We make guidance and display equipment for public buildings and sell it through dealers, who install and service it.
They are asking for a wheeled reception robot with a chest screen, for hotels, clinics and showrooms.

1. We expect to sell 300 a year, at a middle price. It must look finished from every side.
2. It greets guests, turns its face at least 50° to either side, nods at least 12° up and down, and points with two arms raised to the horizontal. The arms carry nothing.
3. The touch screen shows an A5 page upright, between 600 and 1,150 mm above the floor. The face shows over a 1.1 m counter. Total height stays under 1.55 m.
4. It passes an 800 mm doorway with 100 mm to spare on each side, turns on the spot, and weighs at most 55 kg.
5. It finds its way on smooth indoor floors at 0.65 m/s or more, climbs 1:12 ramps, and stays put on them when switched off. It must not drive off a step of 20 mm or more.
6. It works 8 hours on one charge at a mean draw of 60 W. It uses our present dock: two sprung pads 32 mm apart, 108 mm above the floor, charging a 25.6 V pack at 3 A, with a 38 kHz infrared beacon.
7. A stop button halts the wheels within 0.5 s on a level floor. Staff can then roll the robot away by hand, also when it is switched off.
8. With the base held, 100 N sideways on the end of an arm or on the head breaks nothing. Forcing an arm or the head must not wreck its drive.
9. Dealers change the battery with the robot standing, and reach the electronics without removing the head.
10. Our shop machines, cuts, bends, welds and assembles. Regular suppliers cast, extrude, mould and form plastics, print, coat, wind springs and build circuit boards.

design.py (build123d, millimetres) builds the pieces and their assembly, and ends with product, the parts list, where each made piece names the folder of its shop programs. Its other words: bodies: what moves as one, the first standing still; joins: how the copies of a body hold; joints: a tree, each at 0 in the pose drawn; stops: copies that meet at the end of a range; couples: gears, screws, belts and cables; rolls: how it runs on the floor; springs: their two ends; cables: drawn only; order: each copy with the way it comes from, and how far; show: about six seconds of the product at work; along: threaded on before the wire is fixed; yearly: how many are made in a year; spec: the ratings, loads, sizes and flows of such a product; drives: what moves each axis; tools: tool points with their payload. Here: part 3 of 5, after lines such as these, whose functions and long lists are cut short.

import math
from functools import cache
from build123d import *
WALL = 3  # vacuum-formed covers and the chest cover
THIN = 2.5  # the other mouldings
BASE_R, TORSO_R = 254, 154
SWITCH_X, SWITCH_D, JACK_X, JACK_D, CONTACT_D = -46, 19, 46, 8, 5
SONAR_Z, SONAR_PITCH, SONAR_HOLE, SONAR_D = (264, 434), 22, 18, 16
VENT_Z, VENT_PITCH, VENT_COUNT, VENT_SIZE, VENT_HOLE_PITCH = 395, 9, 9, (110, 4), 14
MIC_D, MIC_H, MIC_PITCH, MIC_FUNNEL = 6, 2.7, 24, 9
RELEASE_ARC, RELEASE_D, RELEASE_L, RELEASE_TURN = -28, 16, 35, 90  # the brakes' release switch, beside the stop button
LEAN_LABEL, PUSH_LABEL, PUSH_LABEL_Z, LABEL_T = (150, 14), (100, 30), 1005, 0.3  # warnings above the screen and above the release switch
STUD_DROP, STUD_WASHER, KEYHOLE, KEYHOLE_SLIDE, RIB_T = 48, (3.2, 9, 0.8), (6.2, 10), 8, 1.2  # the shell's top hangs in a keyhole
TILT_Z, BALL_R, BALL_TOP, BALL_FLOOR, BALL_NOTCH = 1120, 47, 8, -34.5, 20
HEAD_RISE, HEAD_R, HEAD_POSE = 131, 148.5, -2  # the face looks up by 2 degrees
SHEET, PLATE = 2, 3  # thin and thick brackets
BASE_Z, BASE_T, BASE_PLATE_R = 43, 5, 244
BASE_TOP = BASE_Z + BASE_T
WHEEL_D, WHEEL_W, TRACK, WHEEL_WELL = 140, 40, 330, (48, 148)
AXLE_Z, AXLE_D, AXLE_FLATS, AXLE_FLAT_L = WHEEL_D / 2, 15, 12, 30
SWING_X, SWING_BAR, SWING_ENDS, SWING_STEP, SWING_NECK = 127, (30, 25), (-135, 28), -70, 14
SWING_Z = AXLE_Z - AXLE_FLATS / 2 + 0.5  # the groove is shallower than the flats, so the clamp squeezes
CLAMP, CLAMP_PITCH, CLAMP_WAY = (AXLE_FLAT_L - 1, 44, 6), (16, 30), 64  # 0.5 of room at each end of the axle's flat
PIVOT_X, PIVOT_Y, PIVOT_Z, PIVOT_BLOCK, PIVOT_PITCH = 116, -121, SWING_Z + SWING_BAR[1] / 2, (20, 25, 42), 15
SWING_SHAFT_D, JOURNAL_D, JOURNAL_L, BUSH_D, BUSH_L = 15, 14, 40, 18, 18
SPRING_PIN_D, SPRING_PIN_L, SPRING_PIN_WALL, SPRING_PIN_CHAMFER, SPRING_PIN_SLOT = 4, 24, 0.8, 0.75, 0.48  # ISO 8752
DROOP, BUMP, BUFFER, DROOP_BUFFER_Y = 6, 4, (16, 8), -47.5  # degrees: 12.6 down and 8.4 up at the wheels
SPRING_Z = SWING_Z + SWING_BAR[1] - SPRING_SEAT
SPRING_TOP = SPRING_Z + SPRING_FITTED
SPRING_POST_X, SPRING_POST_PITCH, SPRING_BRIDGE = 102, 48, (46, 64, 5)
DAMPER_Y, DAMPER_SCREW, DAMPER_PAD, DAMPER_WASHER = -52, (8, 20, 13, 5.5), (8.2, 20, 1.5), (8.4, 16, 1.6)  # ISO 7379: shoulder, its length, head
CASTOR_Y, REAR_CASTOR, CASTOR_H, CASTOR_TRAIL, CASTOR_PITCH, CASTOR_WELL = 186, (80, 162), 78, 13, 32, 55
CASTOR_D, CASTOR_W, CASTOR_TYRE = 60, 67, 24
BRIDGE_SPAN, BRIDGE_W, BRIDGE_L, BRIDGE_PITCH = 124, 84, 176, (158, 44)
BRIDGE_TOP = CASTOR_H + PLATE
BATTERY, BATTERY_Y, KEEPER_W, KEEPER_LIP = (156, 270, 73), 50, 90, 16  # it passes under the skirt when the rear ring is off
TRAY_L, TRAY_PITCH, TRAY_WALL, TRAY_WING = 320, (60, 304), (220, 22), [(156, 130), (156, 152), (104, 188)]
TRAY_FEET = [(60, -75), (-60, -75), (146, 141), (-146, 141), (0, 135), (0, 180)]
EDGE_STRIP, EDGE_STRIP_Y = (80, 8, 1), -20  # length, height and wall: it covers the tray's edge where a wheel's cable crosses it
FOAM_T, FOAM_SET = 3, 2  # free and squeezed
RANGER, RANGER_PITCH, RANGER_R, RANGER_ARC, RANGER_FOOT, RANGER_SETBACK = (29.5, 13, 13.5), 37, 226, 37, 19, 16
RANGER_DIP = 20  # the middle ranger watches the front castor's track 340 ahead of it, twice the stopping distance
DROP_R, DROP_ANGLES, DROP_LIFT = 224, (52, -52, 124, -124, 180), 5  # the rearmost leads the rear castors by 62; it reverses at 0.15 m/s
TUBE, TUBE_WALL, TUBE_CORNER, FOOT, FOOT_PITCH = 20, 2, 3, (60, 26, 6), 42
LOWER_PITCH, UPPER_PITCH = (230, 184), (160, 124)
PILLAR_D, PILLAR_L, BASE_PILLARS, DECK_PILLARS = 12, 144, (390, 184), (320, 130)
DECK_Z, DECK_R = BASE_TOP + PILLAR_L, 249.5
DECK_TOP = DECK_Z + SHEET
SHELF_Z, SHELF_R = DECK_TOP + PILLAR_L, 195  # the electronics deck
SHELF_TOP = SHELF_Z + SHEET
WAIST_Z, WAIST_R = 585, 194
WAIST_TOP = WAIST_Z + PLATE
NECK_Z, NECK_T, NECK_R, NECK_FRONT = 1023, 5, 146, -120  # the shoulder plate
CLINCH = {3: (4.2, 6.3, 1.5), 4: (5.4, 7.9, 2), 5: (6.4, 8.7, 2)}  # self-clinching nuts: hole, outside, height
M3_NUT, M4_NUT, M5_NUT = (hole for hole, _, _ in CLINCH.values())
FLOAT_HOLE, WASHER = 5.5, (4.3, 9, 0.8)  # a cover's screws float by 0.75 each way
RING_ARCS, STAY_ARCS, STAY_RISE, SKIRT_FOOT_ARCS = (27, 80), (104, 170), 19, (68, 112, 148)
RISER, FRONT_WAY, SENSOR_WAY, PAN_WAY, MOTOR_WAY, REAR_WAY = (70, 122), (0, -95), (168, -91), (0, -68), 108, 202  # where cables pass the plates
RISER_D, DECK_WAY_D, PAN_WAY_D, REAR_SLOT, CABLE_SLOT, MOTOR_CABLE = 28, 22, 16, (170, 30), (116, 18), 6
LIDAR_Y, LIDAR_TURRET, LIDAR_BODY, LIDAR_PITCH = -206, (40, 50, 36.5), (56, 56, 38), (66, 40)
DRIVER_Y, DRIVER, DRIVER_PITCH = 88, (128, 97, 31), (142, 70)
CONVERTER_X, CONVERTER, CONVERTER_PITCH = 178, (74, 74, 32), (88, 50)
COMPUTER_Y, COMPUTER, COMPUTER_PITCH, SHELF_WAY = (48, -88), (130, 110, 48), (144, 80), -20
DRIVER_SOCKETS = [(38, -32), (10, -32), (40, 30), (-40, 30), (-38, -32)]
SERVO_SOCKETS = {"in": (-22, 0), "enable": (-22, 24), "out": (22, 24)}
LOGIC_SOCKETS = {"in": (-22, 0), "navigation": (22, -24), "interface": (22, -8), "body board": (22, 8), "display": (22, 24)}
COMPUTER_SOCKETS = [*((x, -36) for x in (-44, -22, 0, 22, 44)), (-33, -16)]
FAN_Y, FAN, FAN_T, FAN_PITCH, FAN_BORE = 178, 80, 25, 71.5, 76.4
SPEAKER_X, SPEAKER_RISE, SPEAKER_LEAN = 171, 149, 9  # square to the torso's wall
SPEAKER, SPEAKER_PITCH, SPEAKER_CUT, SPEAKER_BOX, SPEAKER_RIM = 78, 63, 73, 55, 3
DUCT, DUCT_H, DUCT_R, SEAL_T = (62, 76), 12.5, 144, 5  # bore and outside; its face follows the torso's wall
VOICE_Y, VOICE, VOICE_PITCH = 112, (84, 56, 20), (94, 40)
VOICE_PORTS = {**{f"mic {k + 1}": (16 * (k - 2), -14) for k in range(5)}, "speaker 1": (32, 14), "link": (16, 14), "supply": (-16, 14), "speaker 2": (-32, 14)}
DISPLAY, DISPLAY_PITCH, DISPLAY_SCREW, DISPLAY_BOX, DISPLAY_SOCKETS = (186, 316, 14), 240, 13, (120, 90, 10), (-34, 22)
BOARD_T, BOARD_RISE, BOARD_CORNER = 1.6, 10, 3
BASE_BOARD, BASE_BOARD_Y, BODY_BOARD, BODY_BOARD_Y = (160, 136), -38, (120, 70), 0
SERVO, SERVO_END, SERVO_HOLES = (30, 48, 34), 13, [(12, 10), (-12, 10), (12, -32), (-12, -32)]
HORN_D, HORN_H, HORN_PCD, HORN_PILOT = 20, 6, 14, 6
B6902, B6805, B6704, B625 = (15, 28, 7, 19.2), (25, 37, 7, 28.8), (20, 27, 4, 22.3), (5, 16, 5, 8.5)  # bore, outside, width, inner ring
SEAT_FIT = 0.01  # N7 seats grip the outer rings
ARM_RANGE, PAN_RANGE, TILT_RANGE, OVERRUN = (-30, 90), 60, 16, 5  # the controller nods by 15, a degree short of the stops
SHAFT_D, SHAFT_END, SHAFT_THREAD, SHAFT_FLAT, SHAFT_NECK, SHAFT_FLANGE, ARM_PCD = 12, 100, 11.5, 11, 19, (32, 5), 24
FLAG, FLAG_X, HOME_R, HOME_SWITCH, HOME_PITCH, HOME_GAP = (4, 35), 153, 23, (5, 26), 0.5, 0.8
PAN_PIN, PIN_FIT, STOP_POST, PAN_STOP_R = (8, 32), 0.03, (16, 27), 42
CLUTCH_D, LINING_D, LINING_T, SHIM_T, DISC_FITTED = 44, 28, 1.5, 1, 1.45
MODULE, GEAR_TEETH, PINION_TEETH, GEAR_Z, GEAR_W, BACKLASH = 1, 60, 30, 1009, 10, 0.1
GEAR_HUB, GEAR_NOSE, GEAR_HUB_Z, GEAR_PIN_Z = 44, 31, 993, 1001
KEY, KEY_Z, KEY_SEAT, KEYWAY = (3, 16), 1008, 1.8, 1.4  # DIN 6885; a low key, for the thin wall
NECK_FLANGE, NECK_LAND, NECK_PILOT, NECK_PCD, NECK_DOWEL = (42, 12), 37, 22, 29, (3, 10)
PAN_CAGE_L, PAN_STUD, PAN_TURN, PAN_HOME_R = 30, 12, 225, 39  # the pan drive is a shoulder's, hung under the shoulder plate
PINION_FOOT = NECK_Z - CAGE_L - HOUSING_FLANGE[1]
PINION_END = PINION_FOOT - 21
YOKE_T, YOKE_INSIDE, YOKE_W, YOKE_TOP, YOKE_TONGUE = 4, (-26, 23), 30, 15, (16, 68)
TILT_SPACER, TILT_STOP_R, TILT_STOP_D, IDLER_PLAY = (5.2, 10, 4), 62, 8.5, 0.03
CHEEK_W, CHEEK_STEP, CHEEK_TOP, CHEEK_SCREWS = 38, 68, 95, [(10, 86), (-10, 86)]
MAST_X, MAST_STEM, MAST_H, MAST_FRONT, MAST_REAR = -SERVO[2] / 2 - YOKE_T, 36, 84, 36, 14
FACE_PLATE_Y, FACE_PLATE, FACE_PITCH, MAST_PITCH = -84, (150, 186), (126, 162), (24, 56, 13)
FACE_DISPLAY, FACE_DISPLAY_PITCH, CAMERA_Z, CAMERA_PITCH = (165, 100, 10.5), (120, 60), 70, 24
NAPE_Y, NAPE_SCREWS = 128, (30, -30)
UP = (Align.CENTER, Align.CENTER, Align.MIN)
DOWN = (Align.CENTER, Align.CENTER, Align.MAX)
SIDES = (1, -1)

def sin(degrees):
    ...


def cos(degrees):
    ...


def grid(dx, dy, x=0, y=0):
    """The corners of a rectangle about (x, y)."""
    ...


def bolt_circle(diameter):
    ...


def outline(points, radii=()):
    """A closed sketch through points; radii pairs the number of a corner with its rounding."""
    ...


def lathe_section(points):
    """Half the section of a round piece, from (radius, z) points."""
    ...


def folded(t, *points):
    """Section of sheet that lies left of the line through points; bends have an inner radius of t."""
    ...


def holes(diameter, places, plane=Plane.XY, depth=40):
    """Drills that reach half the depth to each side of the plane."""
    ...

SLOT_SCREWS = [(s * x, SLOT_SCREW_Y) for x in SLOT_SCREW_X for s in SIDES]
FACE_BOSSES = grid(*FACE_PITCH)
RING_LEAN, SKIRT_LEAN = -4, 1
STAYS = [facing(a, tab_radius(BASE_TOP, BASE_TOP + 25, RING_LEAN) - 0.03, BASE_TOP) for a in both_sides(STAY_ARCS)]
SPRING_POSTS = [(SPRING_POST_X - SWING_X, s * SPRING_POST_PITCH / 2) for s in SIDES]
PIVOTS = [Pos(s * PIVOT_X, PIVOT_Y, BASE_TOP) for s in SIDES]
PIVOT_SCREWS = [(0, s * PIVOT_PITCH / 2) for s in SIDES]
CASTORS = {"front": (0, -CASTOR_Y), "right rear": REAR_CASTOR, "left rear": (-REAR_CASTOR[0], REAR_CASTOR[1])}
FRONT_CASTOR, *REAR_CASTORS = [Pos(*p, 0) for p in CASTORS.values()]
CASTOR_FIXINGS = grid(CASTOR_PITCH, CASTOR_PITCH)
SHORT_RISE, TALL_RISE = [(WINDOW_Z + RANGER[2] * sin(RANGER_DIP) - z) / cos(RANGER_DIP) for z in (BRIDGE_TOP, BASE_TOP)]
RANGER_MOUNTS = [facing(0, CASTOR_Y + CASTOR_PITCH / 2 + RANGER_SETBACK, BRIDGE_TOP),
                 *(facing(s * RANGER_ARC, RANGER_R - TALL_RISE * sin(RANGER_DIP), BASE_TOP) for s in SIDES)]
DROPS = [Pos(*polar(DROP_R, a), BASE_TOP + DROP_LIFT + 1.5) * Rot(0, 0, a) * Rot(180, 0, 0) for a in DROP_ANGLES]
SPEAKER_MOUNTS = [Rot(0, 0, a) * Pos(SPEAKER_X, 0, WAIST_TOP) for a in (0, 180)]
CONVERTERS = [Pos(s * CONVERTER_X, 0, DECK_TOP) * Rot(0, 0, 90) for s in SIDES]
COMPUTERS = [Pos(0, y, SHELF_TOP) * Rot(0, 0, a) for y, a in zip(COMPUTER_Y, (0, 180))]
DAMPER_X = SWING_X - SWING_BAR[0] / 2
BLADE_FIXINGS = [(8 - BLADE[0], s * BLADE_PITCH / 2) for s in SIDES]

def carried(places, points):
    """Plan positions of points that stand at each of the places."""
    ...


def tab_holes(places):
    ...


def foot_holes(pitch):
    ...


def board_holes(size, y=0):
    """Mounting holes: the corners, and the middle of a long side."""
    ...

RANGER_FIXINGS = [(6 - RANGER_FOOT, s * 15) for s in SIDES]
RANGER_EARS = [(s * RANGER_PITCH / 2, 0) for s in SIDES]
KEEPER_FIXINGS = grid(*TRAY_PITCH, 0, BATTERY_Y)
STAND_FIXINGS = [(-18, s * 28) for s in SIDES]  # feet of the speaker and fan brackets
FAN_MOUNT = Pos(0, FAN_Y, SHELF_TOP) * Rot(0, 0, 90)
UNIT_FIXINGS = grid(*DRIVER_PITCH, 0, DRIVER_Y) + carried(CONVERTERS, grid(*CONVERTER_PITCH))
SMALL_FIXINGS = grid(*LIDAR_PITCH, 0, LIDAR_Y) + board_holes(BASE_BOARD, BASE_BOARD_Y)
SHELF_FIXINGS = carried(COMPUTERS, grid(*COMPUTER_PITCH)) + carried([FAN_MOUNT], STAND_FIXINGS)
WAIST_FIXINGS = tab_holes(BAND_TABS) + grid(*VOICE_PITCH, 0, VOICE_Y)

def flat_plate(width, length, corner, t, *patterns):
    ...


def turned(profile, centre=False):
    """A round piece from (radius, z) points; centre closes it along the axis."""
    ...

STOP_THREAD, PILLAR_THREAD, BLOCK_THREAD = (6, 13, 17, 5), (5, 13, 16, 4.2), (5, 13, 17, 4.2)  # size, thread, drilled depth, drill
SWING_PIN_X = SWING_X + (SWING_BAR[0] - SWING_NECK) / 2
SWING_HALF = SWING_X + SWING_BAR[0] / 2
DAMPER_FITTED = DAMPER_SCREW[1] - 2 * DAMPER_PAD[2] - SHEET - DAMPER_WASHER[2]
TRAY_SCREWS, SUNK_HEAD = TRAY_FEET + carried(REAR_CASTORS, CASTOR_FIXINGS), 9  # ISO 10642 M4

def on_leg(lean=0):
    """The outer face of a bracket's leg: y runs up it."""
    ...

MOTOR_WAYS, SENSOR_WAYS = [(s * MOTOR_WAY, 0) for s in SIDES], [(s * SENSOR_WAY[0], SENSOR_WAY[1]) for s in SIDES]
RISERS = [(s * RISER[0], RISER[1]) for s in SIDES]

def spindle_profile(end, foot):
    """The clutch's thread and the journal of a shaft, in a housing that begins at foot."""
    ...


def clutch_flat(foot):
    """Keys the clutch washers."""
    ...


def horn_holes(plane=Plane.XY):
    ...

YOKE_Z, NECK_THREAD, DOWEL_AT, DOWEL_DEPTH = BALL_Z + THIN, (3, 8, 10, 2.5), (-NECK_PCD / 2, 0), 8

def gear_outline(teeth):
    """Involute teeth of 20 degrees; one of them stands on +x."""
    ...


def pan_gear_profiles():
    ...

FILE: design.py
def pinion_profiles():
    tip, top = MODULE * (PINION_TEETH + 2) / 2, GEAR_Z + GEAR_W
    return spindle_profile(PINION_END, PINION_FOOT) + [(SHAFT_NECK / 2, GEAR_Z), (tip, GEAR_Z), (tip, top)], [(0, PINION_END), (0, top)]


def spur_gear(profiles, teeth):
    with BuildPart() as gear:
        revolve(lathe_section(profiles[0] + profiles[1][::-1]), Axis.Z)
        with Locations((0, 0, GEAR_Z)):
            add(ring(MODULE * (teeth - 4), MODULE * (teeth + 4), GEAR_W), mode=Mode.SUBTRACT)
        with BuildSketch(Plane.XY.offset(GEAR_Z)):
            add(gear_outline(teeth))
            Circle(MODULE * (teeth - 5) / 2, mode=Mode.SUBTRACT)
        extrude(amount=GEAR_W)
    return gear.part

def make_pan_gear():
    with BuildPart() as gear:
        add(spur_gear(pan_gear_profiles(), GEAR_TEETH))
        add(holes(PAN_PIN[0] - PIN_FIT, [(0, GEAR_PIN_Z)], Plane.XZ.offset(GEAR_HUB / 2), GEAR_HUB), mode=Mode.SUBTRACT)
        with Locations((0, 0, GEAR_HUB_Z)):
            Box(B6805[0] / 2 + KEYWAY, KEY[0], NECK_Z - GEAR_HUB_Z, align=(Align.MIN, Align.CENTER, Align.MIN), mode=Mode.SUBTRACT)
    return gear.part


def make_pan_pinion():
    """Cut on its own shaft, which runs in two bearings and carries a slip clutch: the servo gives torque only."""
    with BuildPart() as pinion:
        add(spur_gear(pinion_profiles(), PINION_TEETH))
        add(clutch_flat(PINION_FOOT), mode=Mode.SUBTRACT)
    return pinion.part


def make_tilt_yoke():
    """The origin lies on the tilt axis; the left leg's tongue stands between the head's two stops."""
    left, right, foot = YOKE_INSIDE[0] - YOKE_T, YOKE_INSIDE[1] + YOKE_T, BALL_FLOOR + THIN
    half, (tongue, top) = YOKE_W / 2, YOKE_TONGUE
    side = [(half, foot - 1), (half, YOKE_TOP), (tongue / 2, YOKE_TOP + 20), (tongue / 2, top)]
    with BuildPart() as yoke:
        extrude(Plane.XZ * folded(YOKE_T, (left, top), (left, foot), (right, foot), (right, YOKE_TOP)), half, both=True)
        fillet(yoke.edges().filter_by(Axis.X).group_by(Axis.Z)[-2], half - 3)
        extrude(Plane.YZ * outline(side + [(-y, z) for y, z in side[::-1]], [(2, 20), (3, 4), (4, 4), (5, 20)]), BALL_R, both=True, mode=Mode.INTERSECT)
        for diameter, places in ((NECK_PILOT + 0.2, [(0, 0)]), (3.4, bolt_circle(NECK_PCD)), (NECK_DOWEL[0] + 0.02, [DOWEL_AT])):
            add(holes(diameter, places, Plane.XY.offset(foot), 10), mode=Mode.SUBTRACT)
        add(horn_holes(Plane.YZ.offset(right)) + holes(B625[1] + IDLER_PLAY, [(0, 0)], Plane.YZ.offset(left), 10), mode=Mode.SUBTRACT)
    return yoke.part


def make_tilt_cheek():
    """The origin lies on the tilt axis. Its bearing runs round the servo's horn, so a push on the head goes past the servo's output."""
    outer, inner = SERVO[2] / 2 + YOKE_T, MAST_X + 2 * YOKE_T
    with BuildPart() as cheek:
        extrude(Plane.XZ * folded(YOKE_T, (outer, -CHEEK_W / 2), (outer, CHEEK_STEP), (inner, CHEEK_STEP), (inner, CHEEK_TOP)), CHEEK_W / 2, both=True)
        fillet(cheek.edges().filter_by(Axis.X).group_by(Axis.Z)[0], CHEEK_W / 2 - 3)
        face = Plane.YZ.offset(outer)
        add(holes(B6704[1] - SEAT_FIT, [(0, 0)], face, 10) + holes(2.9, [(x, -y) for x, y in SERVO_HOLES[2:]], face, 10), mode=Mode.SUBTRACT)
        add(holes(4.5, CHEEK_SCREWS, Plane.YZ.offset(inner), 10), mode=Mode.SUBTRACT)
    return cheek.part


MAST_FIXINGS = grid(MAST_PITCH[0], MAST_PITCH[1], MAST_PITCH[2])
TILT_STOP_ARC = TILT_RANGE + math.degrees(math.asin((YOKE_TONGUE[0] + TILT_STOP_D) / 2 / TILT_STOP_R))
TILT_STOPS = [(s * TILT_STOP_R * sin(TILT_STOP_ARC), TILT_STOP_R * cos(TILT_STOP_ARC)) for s in SIDES]


def make_head_carrier():
    """The origin lies on the tilt axis."""
    front, low = FACE_PLATE_Y + SHEET, HEAD_RISE - MAST_H / 2
    stem, end = MAST_STEM / 2, -SERVO_END - 1.5
    with BuildPart() as carrier:
        extrude(Pos(0, 0, low) * folded(YOKE_T, (MAST_REAR, NAPE_Y), (MAST_X, NAPE_Y), (MAST_X, front), (MAST_FRONT, front)), MAST_H, dir=(0, 0, 1))
        web = [(-stem, end), (stem, end), (stem, SERVO[1] / 2), (60, low), (-60, low), (-stem, SERVO[1] / 2)]
        extrude(Plane.YZ.offset(MAST_X) * outline(web, [(0, 4), (1, 4), (2, 20), (5, 20)]), YOKE_T, dir=(1, 0, 0))
        side = Plane.YZ.offset(MAST_X)
        add(holes(2.9, [(x, -y) for x, y in SERVO_HOLES], side, 10) + holes(M5_NUT, [(0, 0)], side, 10), mode=Mode.SUBTRACT)
        add(holes(4, CHEEK_SCREWS, side, 10) + holes(5, TILT_STOPS, side, 10), mode=Mode.SUBTRACT)
        add(holes(50, [(y, HEAD_RISE) for y in (-40, 23, 86)], side, 10), mode=Mode.SUBTRACT)
        add(holes(4, [(x, HEAD_RISE + z) for x, z in MAST_FIXINGS], Plane.XZ.offset(-front), 10), mode=Mode.SUBTRACT)
        add(holes(4, [(0, HEAD_RISE + z) for z in NAPE_SCREWS], Plane.XZ.offset(-NAPE_Y), 10), mode=Mode.SUBTRACT)
    return carrier.part


FACE_WAY = 52
CAMERA_FIXINGS = [(s * CAMERA_PITCH / 2, CAMERA_Z) for s in SIDES]


def make_face_plate():
    return flat_plate(*FACE_PLATE, 14, SHEET, (3.2, FACE_BOSSES), (4.5, MAST_FIXINGS), (3.4, grid(*FACE_DISPLAY_PITCH)), (2.9, CAMERA_FIXINGS),
                      (14, [(FACE_WAY, 0), (0, CAMERA_Z)]), (50, [(0, -62)]))


# ==== Bought parts, to catalogue sizes
HEADS = {"ISO4762": {2.5: (4.5, 2.5, 2), 3: (5.5, 3, 2.5), 4: (7, 4, 3), 5: (8.5, 5, 4), 6: (10, 6, 5)},  # diameter, height, key
         "ISO7380": {3: (5.7, 1.65, 2), 4: (7.6, 2.2, 2.5), 5: (9.5, 2.75, 3), 6: (10.5, 3.3, 4)}, "TAPPING": {2.9: (5.5, 2.4, 2)}}
SCREW_KINDS = {"Cap": "ISO4762", "Button": "ISO7380", "Tapping": "TAPPING", "Countersunk": "ISO10642"}
NUTS = {"M4": (4, 7, 3.2), "M5": (5, 8, 4.7), "M5x0.5": (5, 8, 2.5), "M8x1": (8, 13, 4), "M16x1": (RELEASE_D, 19, 3), "M19x1": (SWITCH_D, 22, 2.5)}  # thread, across flats, height
LOCK_RINGS = {"M4": (6.6, 1.8), "M5": (7.5, 1.5)}  # ISO 10511
RING_TERMINAL_HOLE = 5.3  # hole in the ring
RING_TERMINAL_B = 9.5  # ring's outer diameter
RING_TERMINAL_T = 0.8  # ring thickness
RING_TERMINAL_F = 7.3  # from the stud's axis to the sleeve
RING_TERMINAL_H = 10.5  # sleeve length
RING_TERMINAL_BARREL = 4.0  # barrel's outer diameter; its bore is BARREL - 2 T
RING_TERMINAL_BARRELL = 4.8  # barrel length
RING_TERMINAL_SLEEVE = 4.9  # sleeve diameter before crimping


def ring(bore, outside, height):
    with BuildPart() as part:
        with BuildSketch():
            Circle(outside / 2)
            Circle(bore / 2, mode=Mode.SUBTRACT)
        extrude(amount=height)
    return part.part


@cache
def make_screw(name):
    standard, size = name.split()
    d, length = (float(v) for v in size.lstrip("M").split("x"))
    head, high, key = HEADS[standard][d]
    crown = [(head / 2, 0.9 * high), (head / 2 - 0.1 * high, high)] if standard == "ISO4762" else [(head / 2, 0.2 * high), (0.43 * head, 0.62 * high), (0.65 * key, high)]
    point = (0.3, 0.8 * d) if standard == "TAPPING" else (0.38 * d, 0.12 * d)
    with BuildPart() as screw:
        add(turned([(point[0], -length), (d / 2, point[1] - length), (d / 2, 0), (head / 2, 0), *crown], centre=True))
        with BuildSketch(Plane.XY.offset(high)):
            RegularPolygon(key / 2, 6, major_radius=False)
        extrude(amount=-0.55 * high, mode=Mode.SUBTRACT)
    return screw.part


@cache
def make_sunk_screw(length):
    """ISO 10642 M4; its length includes the head."""
    with BuildPart() as screw:
        add(turned([(1.6, -length), (2, 0.4 - length), (2, -2.48), (4.48, 0)], centre=True))
        with BuildSketch():
            RegularPolygon(1.25, 6, major_radius=False)
        extrude(amount=-1.5, mode=Mode.SUBTRACT)
    return screw.part


@cache
def make_washer():
    return ring(*WASHER)


@cache
def make_stud_washer():
    return ring(*STUD_WASHER)


@cache
def make_damper_washer():
    return ring(*DAMPER_WASHER)


@cache
def make_damper_pad():
    return ring(*DAMPER_PAD)


DAMPER_THREAD = 11


@cache
def make_damper_screw():
    """ISO 7379; its shoulder bears on z = 0."""
    (d, length, head, high), r = DAMPER_SCREW, STOP_THREAD[0] / 2
    with BuildPart() as screw:
        add(turned([(r - 0.6, -DAMPER_THREAD), (r, 0.6 - DAMPER_THREAD), (r, 0), (d / 2, 0), (d / 2, length), (head / 2, length),
                    (head / 2, length + high - 0.5), (head / 2 - 0.5, length + high)], centre=True))
        with BuildSketch(Plane.XY.offset(length + high)):
            RegularPolygon(2, 6, major_radius=False)
        extrude(amount=-3.3, mode=Mode.SUBTRACT)
    return screw.part


@cache
def make_nut(size, locking=False):
    d, flats, height = NUTS[size]
    with BuildPart() as nut:
        with BuildSketch():
            RegularPolygon(flats / 2, 6, major_radius=False)
            Circle(d / 2, mode=Mode.SUBTRACT)
        extrude(amount=height)
        if locking:
            add(Pos(0, 0, height) * ring(d, *LOCK_RINGS[size]))
    return nut.part


@cache
def make_clinch_nut(d):
    hole, outside, height = CLINCH[d]
    return turned([(d / 2, -0.9), (hole / 2, -0.9), (hole / 2, 0), (outside / 2, 0), (outside / 2, height), (d / 2, height)])


CLUTCH_NUT, PAN_NUT = (SHAFT_D, 21, 7.6), (B6805[0], 38, 10.5)  # thread, outside, height


@cache
def make_shaft_nut(d, outside, height):
    """GUK, with a nylon ring."""
    with BuildPart() as nut:
        add(ring(d, outside, height - 2))
        with PolarLocations(outside / 2, 4):
            Box(3, 3, 2 * height, mode=Mode.SUBTRACT)
        add(ring(d, outside - 3.5, height))
    return nut.part


def make_ring_terminal_terminal():
    with BuildPart() as terminal:
        with BuildSketch():
            Circle(RING_TERMINAL_B / 2)
            with Locations((RING_TERMINAL_F / 2 - 0.1, 0)):
                Rectangle(RING_TERMINAL_F - 0.2, 0.85 * RING_TERMINAL_BARREL)  # the neck, which runs into the barrel
            Circle(RING_TERMINAL_HOLE / 2, mode=Mode.SUBTRACT)
        extrude(amount=RING_TERMINAL_T)
        with BuildSketch(Plane.YZ.offset(RING_TERMINAL_F - 0.8)):
            with Locations((0, RING_TERMINAL_BARREL / 2)):
                Circle(RING_TERMINAL_BARREL / 2)
                Circle(RING_TERMINAL_BARREL / 2 - RING_TERMINAL_T, mode=Mode.SUBTRACT)
        extrude(amount=RING_TERMINAL_BARRELL)
    return terminal.part


def make_ring_terminal_sleeve():
    with BuildPart() as sleeve:
        with BuildSketch(Plane.YZ.offset(RING_TERMINAL_F)):
            with Locations((0, RING_TERMINAL_BARREL / 2)):
                Circle(RING_TERMINAL_SLEEVE / 2)
                Circle(RING_TERMINAL_BARREL / 2 + 0.03, mode=Mode.SUBTRACT)
        extrude(amount=RING_TERMINAL_H)
        fillet(sleeve.edges().filter_by(GeomType.CIRCLE).group_by(Axis.X)[-1].sort_by(SortBy.RADIUS)[-1], 0.2)
    return sleeve.part


@cache
def make_home_switch():
    """Its face lies on z = 0."""
    return turned([(HOME_SWITCH[0] / 2, -HOME_SWITCH[1]), (HOME_SWITCH[0] / 2, -0.3), (HOME_SWITCH[0] / 2 - 0.3, 0)], centre=True)


@cache
def make_sensor_spacer():
    return ring(3.2, 6, DROP_LIFT)


@cache
def make_standoff(d, length, stud=0):
    with BuildPart() as standoff:
        with BuildSketch():
            RegularPolygon({3: 5.5, 4: 7}[d] / 2, 6, major_radius=False)
        extrude(amount=length)
        with Locations((0, 0, length)):
            Cylinder(d / 2, (2 if stud else 2.5) * d, align=DOWN, mode=Mode.SUBTRACT)
        Cylinder(d / 2, stud or 2.5 * d, align=DOWN if stud else UP, mode=Mode.ADD if stud else Mode.SUBTRACT)
    return standoff.part


@cache
def make_dowel(d, length):
    r, lead = d / 2, d / 10
    return turned([(r - lead, 0), (r, lead), (r, length - lead), (r - lead, length)], centre=True)


@cache
def make_inner_ring(bearing):
    return ring(bearing[0], bearing[3], bearing[2])


@cache
def make_outer_ring(bearing):
    """With its shields, which lie 0.3 below the faces."""
    _, outside, width, inner = bearing
    land = outside / 2 - 0.16 * (outside - inner)
    return turned([(inner / 2 + 0.03, 0.3), (land, 0.3), (land, 0), (outside / 2, 0), (outside / 2, width), (land, width), (land, width - 0.3), (inner / 2 + 0.03, width - 0.3)])


@cache
def make_disc_spring():
    """DIN 2093 C 25, pressed from 1.6 to its fitted height."""
    return turned([(12.5, 0), (12.5, 0.7), (6.1, DISC_FITTED), (6.1, DISC_FITTED - 0.7)])


def make_key():
    with BuildPart() as key:
        with BuildSketch():
            SlotOverall(KEY[1], KEY[0])
        extrude(amount=KEY[0])
    return key.part


def make_spring_pin_pin():
    with BuildPart() as pin:
        with Locations((0, 0, -SPRING_PIN_L / 2)):
            Cylinder(SPRING_PIN_D / 2, SPRING_PIN_L)
            chamfer(pin.edges().filter_by(GeomType.CIRCLE), SPRING_PIN_CHAMFER, 0.5 * SPRING_PIN_WALL)
            Cylinder(SPRING_PIN_D / 2 - SPRING_PIN_WALL, SPRING_PIN_L, mode=Mode.SUBTRACT)
        with Locations((0, -SPRING_PIN_D / 2, -SPRING_PIN_L / 2)):
            Box(SPRING_PIN_SLOT, SPRING_PIN_D, SPRING_PIN_L, mode=Mode.SUBTRACT)
    return pin.part


@cache
def make_buffer():
    """Sticks to z = 0 and hangs below it."""
    d, height = BUFFER
    return turned([(0.42 * d, -height), (d / 2, 0)], centre=True)


@cache
def make_tilt_spacer():
    return ring(*TILT_SPACER)


@cache
def make_servo_case():
    """The output's face lies on z = 0, the case behind it."""
    with BuildPart() as case:
        with BuildSketch():
            with Locations((0, SERVO_END - SERVO[1] / 2)):
                RectangleRounded(*SERVO[:2], 3)
        extrude(amount=-SERVO[2])
        add(holes(HORN_D + 0.2, [(0, 0)], depth=6.2) + holes(10, [(0, 0)], Plane.XY.offset(-SERVO[2]), 12), mode=Mode.SUBTRACT)
        add(holes(2.5, SERVO_HOLES, depth=16) + holes(2.5, SERVO_HOLES, Plane.XY.offset(-SERVO[2]), 16), mode=Mode.SUBTRACT)
        with Locations((0, SERVO_END - SERVO[1], -SERVO[2] / 2)):  # bus socket
            Box(12, 6, 6, mode=Mode.SUBTRACT)
    return case.part


@cache
def make_servo_horn():
    with BuildPart() as horn:
        add(turned([(HORN_D / 2, -3), (HORN_D / 2, HORN_H), (HORN_PILOT / 2, HORN_H), (HORN_PILOT / 2, HORN_H + 1.5)], centre=True))
        add(holes(2.5, bolt_circle(HORN_PCD), Plane.XY.offset(HORN_H), 16), mode=Mode.SUBTRACT)
    return horn.part


@cache
def make_hub_stator():
    """z runs outward along the axle, from the middle of the clamp; the brake lies inside, and its coil's two cores run in the motor's cable."""
    half, wheel = AXLE_FLAT_L / 2, TRACK / 2 - SWING_X
    with BuildPart() as stator:
        with BuildSketch(Plane.XY.offset(-half)):
            Circle(AXLE_D / 2)
            Rectangle(AXLE_D, AXLE_FLATS, mode=Mode.INTERSECT)
        extrude(amount=AXLE_FLAT_L)
        with Locations((0, 0, half)):
            Cylinder(11, wheel - half + WHEEL_W / 2 - 4, align=UP)
        with Locations((0, 0, -half)):
            Cylinder(AXLE_D / 2, 3, align=DOWN)
        with Locations((0, 0, wheel)):  # wound core
            Cylinder(WHEEL_D / 2 - 21, 22)
    return stator.part


@cache
def make_hub_rotor():
    half, rim = WHEEL_W / 2, WHEEL_D / 2 - 13
    return turned([(11.05, -half + 1), (20, -half + 1), (24, -half + 3), (rim - 5, -half + 3), (rim - 5, -half), (rim, -half), (rim, half), (rim - 5, half),
                   (rim - 8, half - 3), (20, half - 1), (0, half - 1), (0, half - 3.9),
                   (11.05, half - 3.9), (11.05, 12), (rim - 7.5, 12), (rim - 7.5, -12), (11.05, -12)])


@cache
def make_hub_tyre():
    with BuildPart() as tyre:
        add(Pos(0, 0, -WHEEL_W / 2) * ring(WHEEL_D - 26, WHEEL_D, WHEEL_W))
        fillet(tyre.edges().filter_by(GeomType.CIRCLE).sort_by(SortBy.RADIUS)[-2:], 9)
    return tyre.part


@cache
def make_castor_mount():
    """The plate's top lies on z = 0; the wheels trail toward +x."""
    with BuildPart() as mount:
        add(Pos(0, 0, -2) * flat_plate(CASTOR_PITCH + 10, CASTOR_PITCH + 10, 4, 2, (4.5, CASTOR_FIXINGS)))
        Cylinder(15, 9, align=DOWN)
        Cylinder(4, 32, align=DOWN)
    return mount.part


@cache
def make_castor_fork():
    web, axle = CASTOR_W - 2 * CASTOR_TYRE - 1, CASTOR_D / 2 - CASTOR_H
    with BuildPart() as fork:
        with Locations((0, 0, -9.05)):
            Cylinder(14, 7, align=DOWN)
        extrude(Plane.XZ * outline([(-10, -12), (10, -12), (CASTOR_TRAIL + 12, axle - 10), (CASTOR_TRAIL - 14, axle - 10)], [(2, 8), (3, 8)]), web / 2, both=True)
        Cylinder(4.05, 32.2, align=DOWN, mode=Mode.SUBTRACT)
        add(holes(8.1, [(CASTOR_TRAIL, axle)], Plane.XZ), mode=Mode.SUBTRACT)
    return fork.part


@cache
def make_castor_wheels():
    inner, outer, r = CASTOR_W / 2 - CASTOR_TYRE, CASTOR_W / 2, CASTOR_D / 2
    half = [(4, inner), (r, inner), (r, outer), (r - 8, outer), (r - 9, outer - 2), (0, outer - 2)]
    with BuildPart() as wheels:
        revolve(Plane.XZ * outline([(x, -z) for x, z in half[::-1]] + half, [(3, 3), (4, 3), (7, 3), (8, 3)]), Axis.Z)
    return wheels.part


def make_battery():
    with BuildPart() as battery:
        Box(*BATTERY, align=UP)
        fillet(battery.edges(), 4)
    return battery.part


def sockets(places, z):
    """Keyed sockets that stand on a unit's top."""
    with BuildPart() as socket:
        Box(13, 9, 4, align=UP)
        with BuildSketch(Plane.XY.offset(4)):
            Polygon((-5, -3), (5, -3), (5, 1.5), (3.5, 3), (-5, 3), align=None)
        extrude(amount=-3, mode=Mode.SUBTRACT)
    return [Pos(*p, z) * socket.part for p in places]


def cased_unit(size, pitch, plugs):
    """A finned metal case on a flange with four holes."""
    with BuildPart() as unit:
        add(flat_plate(pitch[0] + 10, size[1], 3, SHEET, (4.5, grid(*pitch))))
        Box(*size, align=UP)
        with Locations(*[(0, s * size[1] / 2, z) for z in range(8, size[2] - 4, 6) for s in SIDES]):
            Box(size[0], 6, 3, mode=Mode.SUBTRACT)
        add(sockets(plugs, size[2]))
    return unit.part


def make_lidar():
    """Hangs upside down: z = 0 lies on the deck."""
    with BuildPart() as lidar:
        Cone(LIDAR_TURRET[0] / 2, LIDAR_TURRET[1] / 2, LIDAR_TURRET[2], align=DOWN)
        fillet(lidar.edges().sort_by(Axis.Z)[0], 2)
        add(flat_plate(LIDAR_PITCH[0] + 10, LIDAR_BODY[1], 3, SHEET, (3.4, grid(*LIDAR_PITCH))))
        Box(*LIDAR_BODY, align=UP)
        add(sockets([(0, 14)], LIDAR_BODY[2]))
    return lidar.part


@cache
def make_ranger():
    """Infrared ranger: its back lies on z = 0 and it looks along z."""
    with BuildPart() as ranger:
        add(flat_plate(RANGER_PITCH + 7.5, 7.5, 3, 1.5, (3.2, RANGER_EARS)))
        Box(*RANGER, align=UP)
        with Locations((0, RANGER[1] / 2 + 3, 0)):
            Box(10, 6, 6, align=UP)
        add(holes(8, [(9, 0), (-9, 0)], Plane.XY.offset(RANGER[2]), 2), mode=Mode.SUBTRACT)
    return ranger.part


@cache
def make_sonar_sleeve():
    bore, hole = SONAR_D / 2 - 0.2, SONAR_HOLE / 2 + 0.1  # squeezed between the transducer and the skirt
    return turned([(bore, 0), (hole, 0), (hole, -WALL - 0.5), (hole + 1.5, -WALL - 0.5), (hole + 1.5, -WALL - 2), (hole, -WALL - 2), (hole, -10), (bore, -10)])


SONAR_L, MODULE_L = 12, 22  # a bare transducer, and a sensor with its electronics


@cache
def make_sonar(length):
    return turned([(SONAR_D / 2, -length), (SONAR_D / 2, -0.3), (SONAR_D / 2 - 0.8, 0.3)], centre=True)


@cache
def make_microphone():
    return turned([(MIC_D / 2, -MIC_H), (MIC_D / 2, -0.2), (MIC_D / 2 - 0.2, 0)], centre=True)


@cache
def make_speaker():
    with BuildPart() as speaker:
        add(flat_plate(SPEAKER, SPEAKER, 7, 1.5, (4, grid(SPEAKER_PITCH, SPEAKER_PITCH))))
        box, cone, rim = SPEAKER_CUT / 2 - 0.5, DUCT[0] / 2, DUCT[1] / 2
        add(turned([(box - 4, -SPEAKER_BOX), (box, 4 - SPEAKER_BOX), (box, 0), (rim, 0), (rim, SPEAKER_RIM)], centre=True))
        add(turned([(0, -9), (10, -13), (cone - 1, 1), (cone, SPEAKER_RIM), (0, SPEAKER_RIM)]), mode=Mode.SUBTRACT)
    return speaker.part


def make_fan_frame():
    with BuildPart() as frame:
        with Locations((0, 0, 0), (0, 0, FAN_T - 4)):
            add(flat_plate(FAN, FAN, 3.5, 4, (4.3, grid(FAN_PITCH, FAN_PITCH)), (FAN_BORE, [(0, 0)])))
        add(ring(FAN_BORE, FAN - 0.4, FAN_T))
        with Locations(*grid(FAN_PITCH, FAN_PITCH)):
            add(ring(4.3, 8, FAN_T))
        with Locations((0, 0, FAN_T)):
            Cylinder(17.5, 3, align=DOWN)
            Box(FAN - 2, 4, 3, align=DOWN)
            Box(4, FAN - 2, 3, align=DOWN)
    return frame.part


def make_fan_rotor():
    with BuildPart() as rotor:
        with Locations(*[Rot(0, 0, k * 360 / 7) * Pos(26, 0, 11) * Rot(45, 0, 0) for k in range(7)]):
            Box(21, 20, 1.2)
        with Locations((0, 0, 0.5)):
            Cylinder(17.5, FAN_T - 3.6, align=UP)
    return rotor.part


def make_chest_display():
    """Its glass lies on z = 0."""
    with BuildPart() as display:
        Box(*DISPLAY, align=DOWN)
        with Locations((0, 0, -DISPLAY[2])):
            Box(*DISPLAY_BOX, align=DOWN)
        with Locations(*[(x, -DISPLAY_BOX[1] / 2, -DISPLAY[2] - DISPLAY_BOX[2] / 2) for x in DISPLAY_SOCKETS]):
            Box(14, 12, 7, mode=Mode.SUBTRACT)
        for s in SIDES:
            add(holes(3, [(k * DISPLAY_PITCH / 2, WALL + FOAM_SET - DISPLAY_SCREW) for k in SIDES], Plane.YZ.offset(s * DISPLAY[0] / 2), 16), mode=Mode.SUBTRACT)
    return display.part


def footed_module(size, fixings, d, lens=0):
    """A display or camera module on tapped feet, which stand on z = 0."""
    with BuildPart() as module:
        with Locations((0, 0, 3)):
            Box(*size, align=UP)
            if lens:
                Cylinder(6, lens, align=UP)
        with Locations(*fixings):
            Cylinder(d, 3, align=UP)
            Cylinder(d / 2, 2 * d + 0.5, align=UP, mode=Mode.SUBTRACT)
        with Locations((0 if lens else FACE_WAY, 0)):  # socket
            Box(4, 9, 3, align=UP)
    return module.part


def panel_part(collar, height, d, depth, well=None):
    """A switch or socket: its collar lies on z = 0, its thread passes through the wall."""
    with BuildPart() as part:
        add(turned([(d / 2, -depth), (d / 2, 0), (collar / 2, 0), (collar / 2, height - 0.6), (collar / 2 - 0.6, height)], centre=True))
        if well:
            add(holes(well[0], [(0, 0)], Plane.XY.offset(height), 2 * well[1]), mode=Mode.SUBTRACT)
    return part.part


def make_stop_head():
    with BuildPart() as head:
        revolve(Plane.XZ * outline([(0, 10), (9, 10), (9, 20), (20, 20), (20, 39), (0, 39)], [(3, 1.5), (4, 9)]), Axis.Z)
    return head.part


def make_stop_contacts():
    with BuildPart() as contacts:
        with Locations((0, 0, -13)):
            Box(29.5, 29.5, 6, align=DOWN)
            Box(20, 38, 34, align=DOWN)
    return contacts.part


@cache
def make_bush():
    """Sold oversize, s7; its bore is drawn as it closes in the seat."""
    return ring(JOURNAL_D, BUSH_D + 0.04, BUSH_L)


@cache
def make_grommet(length, width, t, wall):
    """Lines a round hole or a slot in a plate that lies from z = 0 to t."""
    with BuildPart() as grommet:
        for lip, z, height in ((2, -1.5, 1.5), (0, 0, t), (4, t, 1.5)):
            with BuildSketch(Plane.XY.offset(z)):
                for grow, mode in ((lip, Mode.ADD), (-2 * wall, Mode.SUBTRACT)):
                    SlotOverall(length + grow, width + grow, mode=mode) if length > width else Circle((width + grow) / 2, mode=mode)
            extrude(amount=height)
    return grommet.part


@cache
def make_edge_strip():
    """Sits on a sheet's edge at z = 0."""
    length, height, wall = EDGE_STRIP
    with BuildPart() as strip:
        with Locations((0, 0, wall)):
            Box(PLATE + 2 * wall, length, height, align=DOWN)
        fillet(strip.edges().filter_by(Axis.Y).group_by(Axis.Z)[-1], wall)
        Box(PLATE, length, height, align=DOWN, mode=Mode.SUBTRACT)
    return strip.part


@cache
def make_shim():
    return ring(SHAFT_D, 18, SHIM_T)


@cache
def make_lining():
    return ring(SHAFT_D + 0.2, LINING_D, LINING_T)


def make_lean_label():
    return flat_plate(*LEAN_LABEL, 2, LABEL_T)


def make_push_label():
    """Lies on the round wall of the rear torso."""
    width, height = PUSH_LABEL
    with BuildPart() as label:
        add(ring(2 * TORSO_R, 2 * (TORSO_R + LABEL_T), height))
        Box(width, 2 * TORSO_R, 3 * height, align=(Align.CENTER, Align.MIN, Align.CENTER), mode=Mode.INTERSECT)
    return label.part


def make_wheel_driver():
    return cased_unit(DRIVER, DRIVER_PITCH, DRIVER_SOCKETS)


def make_converter():
    return cased_unit(CONVERTER, CONVERTER_PITCH, SERVO_SOCKETS.values())


def make_logic_converter():
    return cased_unit(CONVERTER, CONVERTER_PITCH, LOGIC_SOCKETS.values())


@cache
def make_computer():
    return cased_unit(COMPUTER, COMPUTER_PITCH, COMPUTER_SOCKETS)


def make_voice_module():
    return cased_unit(VOICE, VOICE_PITCH, VOICE_PORTS.values())


def make_face_display():
    return footed_module(FACE_DISPLAY, grid(*FACE_DISPLAY_PITCH), 3)


def make_camera():
    return footed_module((30, 30, 4), [(x, 0) for x, _ in CAMERA_FIXINGS], 2.5, lens=13)


def make_stop_body():
    return panel_part(29.5, 11, 22, 13, well=(18.2, 6))


def make_stop_nut():
    return ring(22, 29, 6)


def make_release_body():
    return panel_part(22, 4, RELEASE_D, RELEASE_L, well=(8.1, 26))


def make_release_handle():
    """The selector's stem, disc and grip."""
    with BuildPart() as handle:
        add(turned([(4, -22), (4, 4), (9, 4), (9, 7)], centre=True))
        with BuildSketch(Plane.XY.offset(7)):
            SlotOverall(17, 6, rotation=90)
        extrude(amount=11)
        fillet(handle.faces().sort_by(Axis.Z)[-1].edges(), 1)
    return handle.part


def make_power_switch():
    return panel_part(22, 2, SWITCH_D, 28, well=(15.6, 3.5))


def make_switch_button():
    return turned([(7.7, 0), (7.7, 1.7), (7.4, 2)], centre=True)


def make_charge_socket():
    with BuildPart() as socket:
        add(panel_part(10, 2, JACK_D, 8, well=(5.6, 9)))
        Cylinder(3.25, 13, align=DOWN)
        add(Pos(0, 0, -7) * ring(2, 5.6, 9), mode=Mode.SUBTRACT)
    return socket.part


# ==== Places of all copies, in the order of assembly
AT, BODIES, JOINS = {}, {"frame": []}, []
ORIGIN, FLIP, ALONG_X, ALONG_Y = Pos(0, 0, 0), Rot(180, 0, 0), Plane.YZ.location, Rot(-90, 0, 0)
ABOVE, BELOW, AHEAD, BEHIND = (0, 0, 1), (0, 0, -1), (0, -1, 0), (0, 1, 0)


def spots(points, z=0, on=ORIGIN):
    return [on * Pos(*p, z) for p in points]


def under(points, z=0, on=ORIGIN):
    return [at * FLIP for at in spots(points, z, on)]


def axis_of(at, local=ABOVE):
    return tuple(round(v, 4) + 0.0 for v in (at * Pos(*local)).position - at.position)


def place(name, places, body="frame", join=None):
    """Adds copies of a piece and names them; join is the piece whose newest copy holds them, and how."""
    first = len(AT.setdefault(name, []))
    AT[name] += places
    names = [f"{name}-{k + 1}" for k in range(first, len(AT[name]))]
    BODIES.setdefault(body, []).extend(names)
    if join:
        JOINS.extend([copy, f"{join[0]}-{len(AT[join[0]])}", join[1]] for copy in names)
    return names


def put(names, way=ABOVE, travel=60, **more):
    return [{"put": names, **({} if "path" in more else {"from": list(way), "travel": travel}), **more}]


def fit(name, places, body="frame", join=None, way=ABOVE, travel=None):
    """Places copies that come from a side of their own, screws along their axis."""
    travel = travel or (float(name.split("x")[-1]) + 2 if "screw" in name and "x" in name else 40)
    ways = {}
    for copy, at in zip(place(name, places, body, join), places):
        ways.setdefault(axis_of(at, way), []).append(copy)
    return [step for side, names in ways.items() for step in put(names, side, travel)]


def group(name, steps, way=ABOVE, travel=60, **more):
    return [{"group": name, "steps": steps}, *put(["@" + name], way, travel, **more)]


def clinched(d, places, sheet, body="frame"):
    """Nuts pressed into the newest copy of a sheet piece; z points away from the sheet."""
    return fit(f"Clinch nut M{d}", places, body, (sheet, "press"), travel=6)


def washered(name, places):
    return fit("Washer M4", places, travel=10) + fit(name, [at * Pos(0, 0, WASHER[2]) for at in places])


def with_nuts(name, places, nuts, join=None, way=ABOVE, travel=40):
    """Sheet pieces that get their clinch nuts at the bench; nuts pairs sizes with places on the piece."""
    steps = []
    for at in places:
        bench = fit(name, [at], join=join) + [step for d, seats in nuts for step in clinched(d, [at * seat for seat in seats], name)]
        steps += group(f"{name.lower()} {len(AT[name])}", bench, axis_of(at, way), travel)
    return steps


def bearing(size, at, outer, inner, seat, way, fixed="press"):
    rings = place(f"Bearing {size} outer", [at], outer, (seat, fixed)) + place(f"Bearing {size} inner", [at], inner)
    return put(rings, axis_of(at, way), 50)


def servo(at, case, horn, horn_at=None):
    return place("Servo case", [at], case) + place("Servo horn", [horn_at or at], horn)


def castor(end):
    plate = Pos(*CASTORS[end], CASTOR_H)
    fork = plate * Rot(0, 0, 90)
    return put(place("Castor mount", [plate]) + place("Castor fork", [fork], f"{end} castor")
               + place("Castor wheels", [fork * Pos(CASTOR_TRAIL, 0, CASTOR_D / 2 - CASTOR_H) * Rot(90, 0, 0)], f"{end} castor wheels"), BELOW)


def castor_nuts(at):
    return [step for x, y in CASTOR_FIXINGS for step in put(place("Lock nut M4", under([(x, y)], CASTOR_H - 2, at)), path=[[0, 0, -10], [0, 3 * y, 0]])]


SHORT_SEAT, TALL_SEAT = [on_leg(-RANGER_DIP) * Pos(0, rise) for rise in (SHORT_RISE, TALL_RISE)]
RANGERS = [mount * seat for mount, seat in zip(RANGER_MOUNTS, (SHORT_SEAT, TALL_SEAT, TALL_SEAT))]


def front_castor_steps():
    steps = (fit("Castor bridge", [FRONT_CASTOR * Pos(0, 0, BASE_TOP)]) + castor("front")
             + with_nuts("Short ranger bracket", RANGER_MOUNTS[:1], [(3, under(RANGER_EARS, -SHEET, SHORT_SEAT))])
             + fit("Button screw M4x12", spots(CASTOR_FIXINGS[::2], BRIDGE_TOP, FRONT_CASTOR))
             + fit("Cap screw M4x16", spots(CASTOR_FIXINGS[1::2], BRIDGE_TOP + SHEET, FRONT_CASTOR)) + castor_nuts(FRONT_CASTOR))
    return group("front castor", steps) + fit("Cap screw M5x8", spots(grid(*BRIDGE_PITCH), BASE_TOP + PLATE, FRONT_CASTOR))


def tray_steps():
    edges = spots([(s * (BATTERY[0] / 2 + 2 + PLATE / 2), EDGE_STRIP_Y) for s in SIDES], CASTOR_H + TRAY_WALL[1])
    steps = (fit("Battery tray", [Pos(0, 0, CASTOR_H)]) + clinched(5, under(KEEPER_FIXINGS, CASTOR_H), "Battery tray") + castor("right rear") + castor("left rear")
             + fit("Countersunk screw M4x12", spots(TRAY_SCREWS, BRIDGE_TOP)) + [step for at in REAR_CASTORS for step in castor_nuts(at)]
             + fit("Tray standoff", spots(TRAY_FEET, BASE_TOP), way=BELOW) + fit("Edge strip", edges, join=("Battery tray", "glue"), travel=15))
    return group("battery tray", steps, travel=120) + fit("Button screw M4x12", under(TRAY_FEET, BASE_Z))

def swing_steps():
    steps = fit("Swing shaft", [Pos(0, PIVOT_Y, PIVOT_Z) * ALONG_X], "swing axle")
    for s, side, block in zip(SIDES, ("Right", "Left"), PIVOTS):
        outward, end = (s, 0, 0), SWING_HALF - SWING_NECK - 0.2  # the bushes' ends take the side thrust
        bush = Pos(s * end, PIVOT_Y, PIVOT_Z) * Rot(0, -90 * s, 0)
        steps += group(f"{side.lower()} pivot", fit("Pivot block", [block]) + fit("Bush", [bush], join=("Pivot block", "press"), way=BELOW), outward)
        steps += fit(f"{side} swing arm", [Pos(s * SWING_X, 0, SWING_Z)], "swing axle", way=outward)
        steps += fit("Swing pin", [Pos(s * SWING_PIN_X, PIVOT_Y, PIVOT_Z + SPRING_PIN_L / 2)], "swing axle", (f"{side} swing arm", "press"))
        JOINS.append([f"Swing pin-{len(AT['Swing pin'])}", "Swing shaft-1", "press"])
    return (fit("Buffer", under([(s * SWING_X, DROOP_BUFFER_Y) for s in SIDES], BASE_TOP), join=("Base plate", "glue"), way=BELOW)
            + group("swing axle", steps) + fit("Button screw M5x16", under(carried(PIVOTS, PIVOT_SCREWS), BASE_Z)))


def damper(s, blade):
    """The shoulder screw sets the spring; the blade takes its place from the arm, and is screwed down last."""
    body, at, pad = "swing axle", Pos(s * DAMPER_X, DAMPER_Y, PIVOT_Z) * Rot(0, -90 * s, 0), DAMPER_PAD[2]
    stack = fit("Damper screw", [at], body, travel=20)
    for name, z in (("Damper spring", DAMPER_SCREW[1] - DAMPER_FITTED), ("Damper washer", 2 * pad + SHEET), ("Damper pad", pad + SHEET)):
        stack += fit(name, [at * Pos(0, 0, z)], body, way=BELOW)
    stack += fit("Damper blade", [blade], way=(1, 0, 0)) + fit("Damper pad", [at], body, way=BELOW)
    return group(f"damper {len(AT['Damper blade'])}", stack, axis_of(at), 20) + washered("Button screw M4x8", spots(BLADE_FIXINGS, SHEET, blade))


def wheel_drive(at, side):
    body, axle, clamp_z = "swing axle", at * Pos(0, 0, AXLE_Z) * ALONG_X, AXLE_Z - AXLE_FLATS / 2 - CLAMP[2]
    hub, peg = axle * Pos(0, 0, TRACK / 2 - SWING_X), at * Pos(0, 0, SPRING_TOP - STOP_POST[1])
    bridge = (fit("Spring bridge", [at * Pos(0, 0, SPRING_TOP)]) + fit("Stop post", [peg], way=BELOW)
              + fit("Cap screw M6x16", [at * Pos(0, 0, SPRING_TOP + SPRING_BRIDGE[2])]) + fit("Buffer", [peg], join=("Stop post", "glue"), way=BELOW))
    return (put(place("Hub stator", [axle], body) + place("Hub rotor", [hub], f"{side} wheel") + place("Hub tyre", [hub], f"{side} wheel"), BELOW, 150)
            + fit("Axle clamp", [at * Pos(0, 0, clamp_z)], body, way=BELOW) + fit("Button screw M5x16", under(grid(*CLAMP_PITCH), clamp_z, at), body)  # 1.2 N m
            + fit("Spring post", spots(SPRING_POSTS, BASE_TOP, at)) + fit("Button screw M5x16", under(SPRING_POSTS, BASE_Z, at))
            + fit("Wheel spring", [at * Pos(0, 0, SPRING_Z)], travel=50) + group(f"{side} spring bridge", bridge)
            + fit("Button screw M5x16", spots(SPRING_POSTS, SPRING_TOP + SPRING_BRIDGE[2], at)))


def battery_keeper(turn, **way_in):
    at = Pos(0, BATTERY_Y, BRIDGE_TOP) * Rot(0, 0, turn)
    pad = at * Pos(0, (BATTERY[1] - KEEPER_LIP) / 2 - 2.5, BATTERY[2] + FOAM_SET - FOAM_T)
    bench = fit("Battery keeper", [at]) + fit("Battery pad", [pad], join=("Battery keeper", "glue"), way=BELOW)
    return (group(f"battery keeper {len(AT['Battery keeper'])}", bench, **way_in)
            + fit("Cap screw M5x10", spots([(s * TRAY_PITCH[0] / 2, TRAY_PITCH[1] / 2) for s in SIDES], PLATE, at)))


def battery_steps():
    """Keeper and battery come in from behind, lower than the skirt's edge. To change the battery, the robot stays standing:
    its plug is drawn through the lower hatch, and the rear ring, whose leads have 300 of slack, is laid aside."""
    return (put(place("Battery", [Pos(0, BATTERY_Y, BRIDGE_TOP)]), path=[[0, 25, 0], [0, 0, 1], [0, 360, 0]])
            + battery_keeper(0, path=[[0, 0, 1], [0, 29, 0], [0, 0, -5], [0, 130, 0]]))


def ranger_steps():
    steps = with_nuts("Tall ranger bracket", RANGER_MOUNTS[1:], [(3, under(RANGER_EARS, -SHEET, TALL_SEAT))])
    steps += fit("Cap screw M3x6", [at for mount in RANGER_MOUNTS[1:] for at in spots(RANGER_FIXINGS, SHEET, mount)])
    steps += fit("Ranger", RANGERS) + fit("Cap screw M3x6", [at for ranger in RANGERS for at in spots(RANGER_EARS, 1.5, ranger)])
    steps += fit("Sensor spacer", spots(carried(DROPS, RANGER_EARS), BASE_TOP)) + fit("Drop sensor", DROPS, way=BELOW)
    return steps + fit("Cap screw M3x10", [at for drop in DROPS for at in under(RANGER_EARS, 0, drop)])


def stay_steps():
    return (with_nuts("Ring stay", STAYS, [(4, under([(0, STAY_RISE)], -SHEET, on_leg(RING_LEAN)))])
            + washered("Button screw M4x8", spots(tab_holes(STAYS), BASE_TOP + SHEET)))


def welded_posts(name, pitch, z0, z1, slide_out=0):
    """The lower posts are set down further in, and their feet slide out under the swing arms."""
    steps = []
    for k, p in enumerate(grid(*pitch), 1):
        weld = (name, "weld")
        post = (fit(name, spots([p], z0 + FOOT[2])) + fit("Post foot", spots([p], z0), join=weld, way=BELOW)
                + fit("Post foot", spots([p], z1 - FOOT[2]), join=weld))
        way_in = {"path": [[-math.copysign(slide_out, p[0]), 0, 0], [0, 0, 100]]} if slide_out else {}
        steps += group(f"{name.lower()} {k}", post, **way_in)
    return steps


def board(name, size, y, z):
    fixings = board_holes(size, y)
    return (fit("Board standoff", spots(fixings, z), travel=10) + fit(name, [Pos(0, y, z + BOARD_RISE)])
            + fit("Cap screw M3x6", spots(fixings, z + BOARD_RISE + BOARD_T)))


def cased(name, places, pitch):
    return fit(name, places) + fit("Button screw M4x6", [at for unit in places for at in spots(grid(*pitch), SHEET, unit)])


GROMMETS = {}


def grommets(size, points, z, t, grips=None):
    """Size is a hole's diameter, or a slot's length and width; a split one grips its cable."""
    length, width = size if isinstance(size, tuple) else (size, size)
    name = "Cable grip" if grips else f"Edge guard {length}x{t}" if length > width else f"Grommet {width}x{t}"
    GROMMETS[name] = length, width, t, (width - grips) / 2 + 0.1 if grips else 2
    return fit(name, spots(points, z), travel=15)


def sensor_deck_steps():
    lidar = Pos(0, LIDAR_Y, DECK_TOP)
    steps = (fit("Sensor deck", [Pos(0, 0, DECK_Z)]) + clinched(4, spots(SLOT_SCREWS, DECK_TOP) + under(UNIT_FIXINGS, DECK_Z), "Sensor deck")
             + clinched(3, under(SMALL_FIXINGS, DECK_Z), "Sensor deck") + grommets(DECK_WAY_D, MOTOR_WAYS, DECK_Z, SHEET, MOTOR_CABLE)
             + grommets(DECK_WAY_D, SENSOR_WAYS, DECK_Z, SHEET) + grommets(REAR_SLOT, [(0, REAR_WAY)], DECK_Z, SHEET)
             + fit("Pillar", spots(grid(*DECK_PILLARS), DECK_TOP)) + fit("Cap screw M5x10", under(grid(*DECK_PILLARS), DECK_Z))
             + fit("Lidar", [lidar]) + fit("Cap screw M3x6", spots(grid(*LIDAR_PITCH), SHEET, lidar))
             + fit("Slot floor", [ORIGIN], way=BELOW) + fit("Button screw M4x8", under(SLOT_SCREWS, DECK_Z - WALL))
             + board("Base board", BASE_BOARD, BASE_BOARD_Y, DECK_TOP)
             + cased("Wheel driver", [Pos(0, DRIVER_Y, DECK_TOP)], DRIVER_PITCH)
             + cased("Converter", CONVERTERS[:1], CONVERTER_PITCH) + cased("Logic converter", CONVERTERS[1:], CONVERTER_PITCH))
    return (fit("Pillar", spots(grid(*BASE_PILLARS), BASE_TOP)) + fit("Button screw M5x16", under(grid(*BASE_PILLARS), BASE_Z))
            + group("sensor deck", steps, travel=450) + fit("Cap screw M5x10", spots(grid(*BASE_PILLARS), DECK_TOP)))


FAN_AT = FAN_MOUNT * Pos(0, 0, VENT_Z - SHELF_TOP) * ALONG_X
SPEAKER_SEAT = on_leg(SPEAKER_LEAN) * Pos(0, SPEAKER_RISE)
SPEAKERS = [mount * SPEAKER_SEAT for mount in SPEAKER_MOUNTS]
VOICE_AT = Pos(0, VOICE_Y, WAIST_TOP)


def electronics_deck_steps():
    steps = (fit("Electronics deck", [Pos(0, 0, SHELF_Z)]) + clinched(4, under(SHELF_FIXINGS, SHELF_Z), "Electronics deck")
             + grommets(RISER_D, RISERS, SHELF_Z, SHEET) + grommets(CABLE_SLOT, [(0, SHELF_WAY)], SHELF_Z, SHEET)
             + cased("Navigation computer", COMPUTERS[:1], COMPUTER_PITCH) + cased("Interface computer", COMPUTERS[1:], COMPUTER_PITCH)
             + with_nuts("Fan bracket", [FAN_MOUNT], [(4, under(grid(FAN_PITCH, FAN_PITCH, 0, VENT_Z - SHELF_TOP), -SHEET, on_leg()))])
             + fit("Button screw M4x6", spots(STAND_FIXINGS, SHEET, FAN_MOUNT))
             + put(place("Fan frame", [FAN_AT]) + place("Fan rotor", [FAN_AT], "fan"), BEHIND)
             + fit("Cap screw M4x30", spots(grid(FAN_PITCH, FAN_PITCH), FAN_T, FAN_AT)))
    return group("electronics deck", steps, travel=260) + fit("Cap screw M5x10", spots(grid(*DECK_PILLARS), SHELF_TOP))


def waist_steps():
    nuts = [(4, spots(STAND_FIXINGS, SHEET)), (3, under(grid(SPEAKER_PITCH, SPEAKER_PITCH), -SHEET, SPEAKER_SEAT))]
    steps = (fit("Waist plate", [Pos(0, 0, WAIST_Z)]) + clinched(4, under(WAIST_FIXINGS, WAIST_Z), "Waist plate")
             + clinched(3, under(board_holes(BODY_BOARD, BODY_BOARD_Y), WAIST_Z), "Waist plate")
             + grommets(RISER_D, RISERS, WAIST_Z, PLATE) + grommets(CABLE_SLOT, [FRONT_WAY], WAIST_Z, PLATE)
             + board("Body board", BODY_BOARD, BODY_BOARD_Y, WAIST_TOP)
             + fit("Voice module", [VOICE_AT]) + fit("Button screw M4x8", spots(grid(*VOICE_PITCH), SHEET, VOICE_AT))
             + with_nuts("Speaker bracket", SPEAKER_MOUNTS, nuts) + fit("Button screw M4x8", under(carried(SPEAKER_MOUNTS, STAND_FIXINGS), WAIST_Z))
             + [step for at in SPEAKERS for step in fit("Speaker", [at], travel=70) + fit("Button screw M3x6", spots(grid(SPEAKER_PITCH, SPEAKER_PITCH), 1.5, at))
                + fit("Speaker duct", [at * Pos(0, 0, SPEAKER_RIM)], join=("Speaker", "glue"))
                + fit("Speaker gasket", [at * Pos(0, 0, SPEAKER_RIM)], join=("Speaker duct", "glue"))]
             + welded_posts("Upper post", UPPER_PITCH, WAIST_TOP, NECK_Z) + fit("Cap screw M6x10", under(foot_holes(UPPER_PITCH), WAIST_Z)))
    return group("waist", steps) + fit("Cap screw M6x10", spots(foot_holes(LOWER_PITCH), WAIST_TOP))


HOME = ALONG_X * Pos(0, -HOME_R, FLAG_X - FLAG[0] / 2 - HOME_GAP)


PAN_HOME = Pos(0, -PAN_HOME_R, GEAR_PIN_Z + PAN_PIN[0] / 2 + HOME_GAP) * FLIP
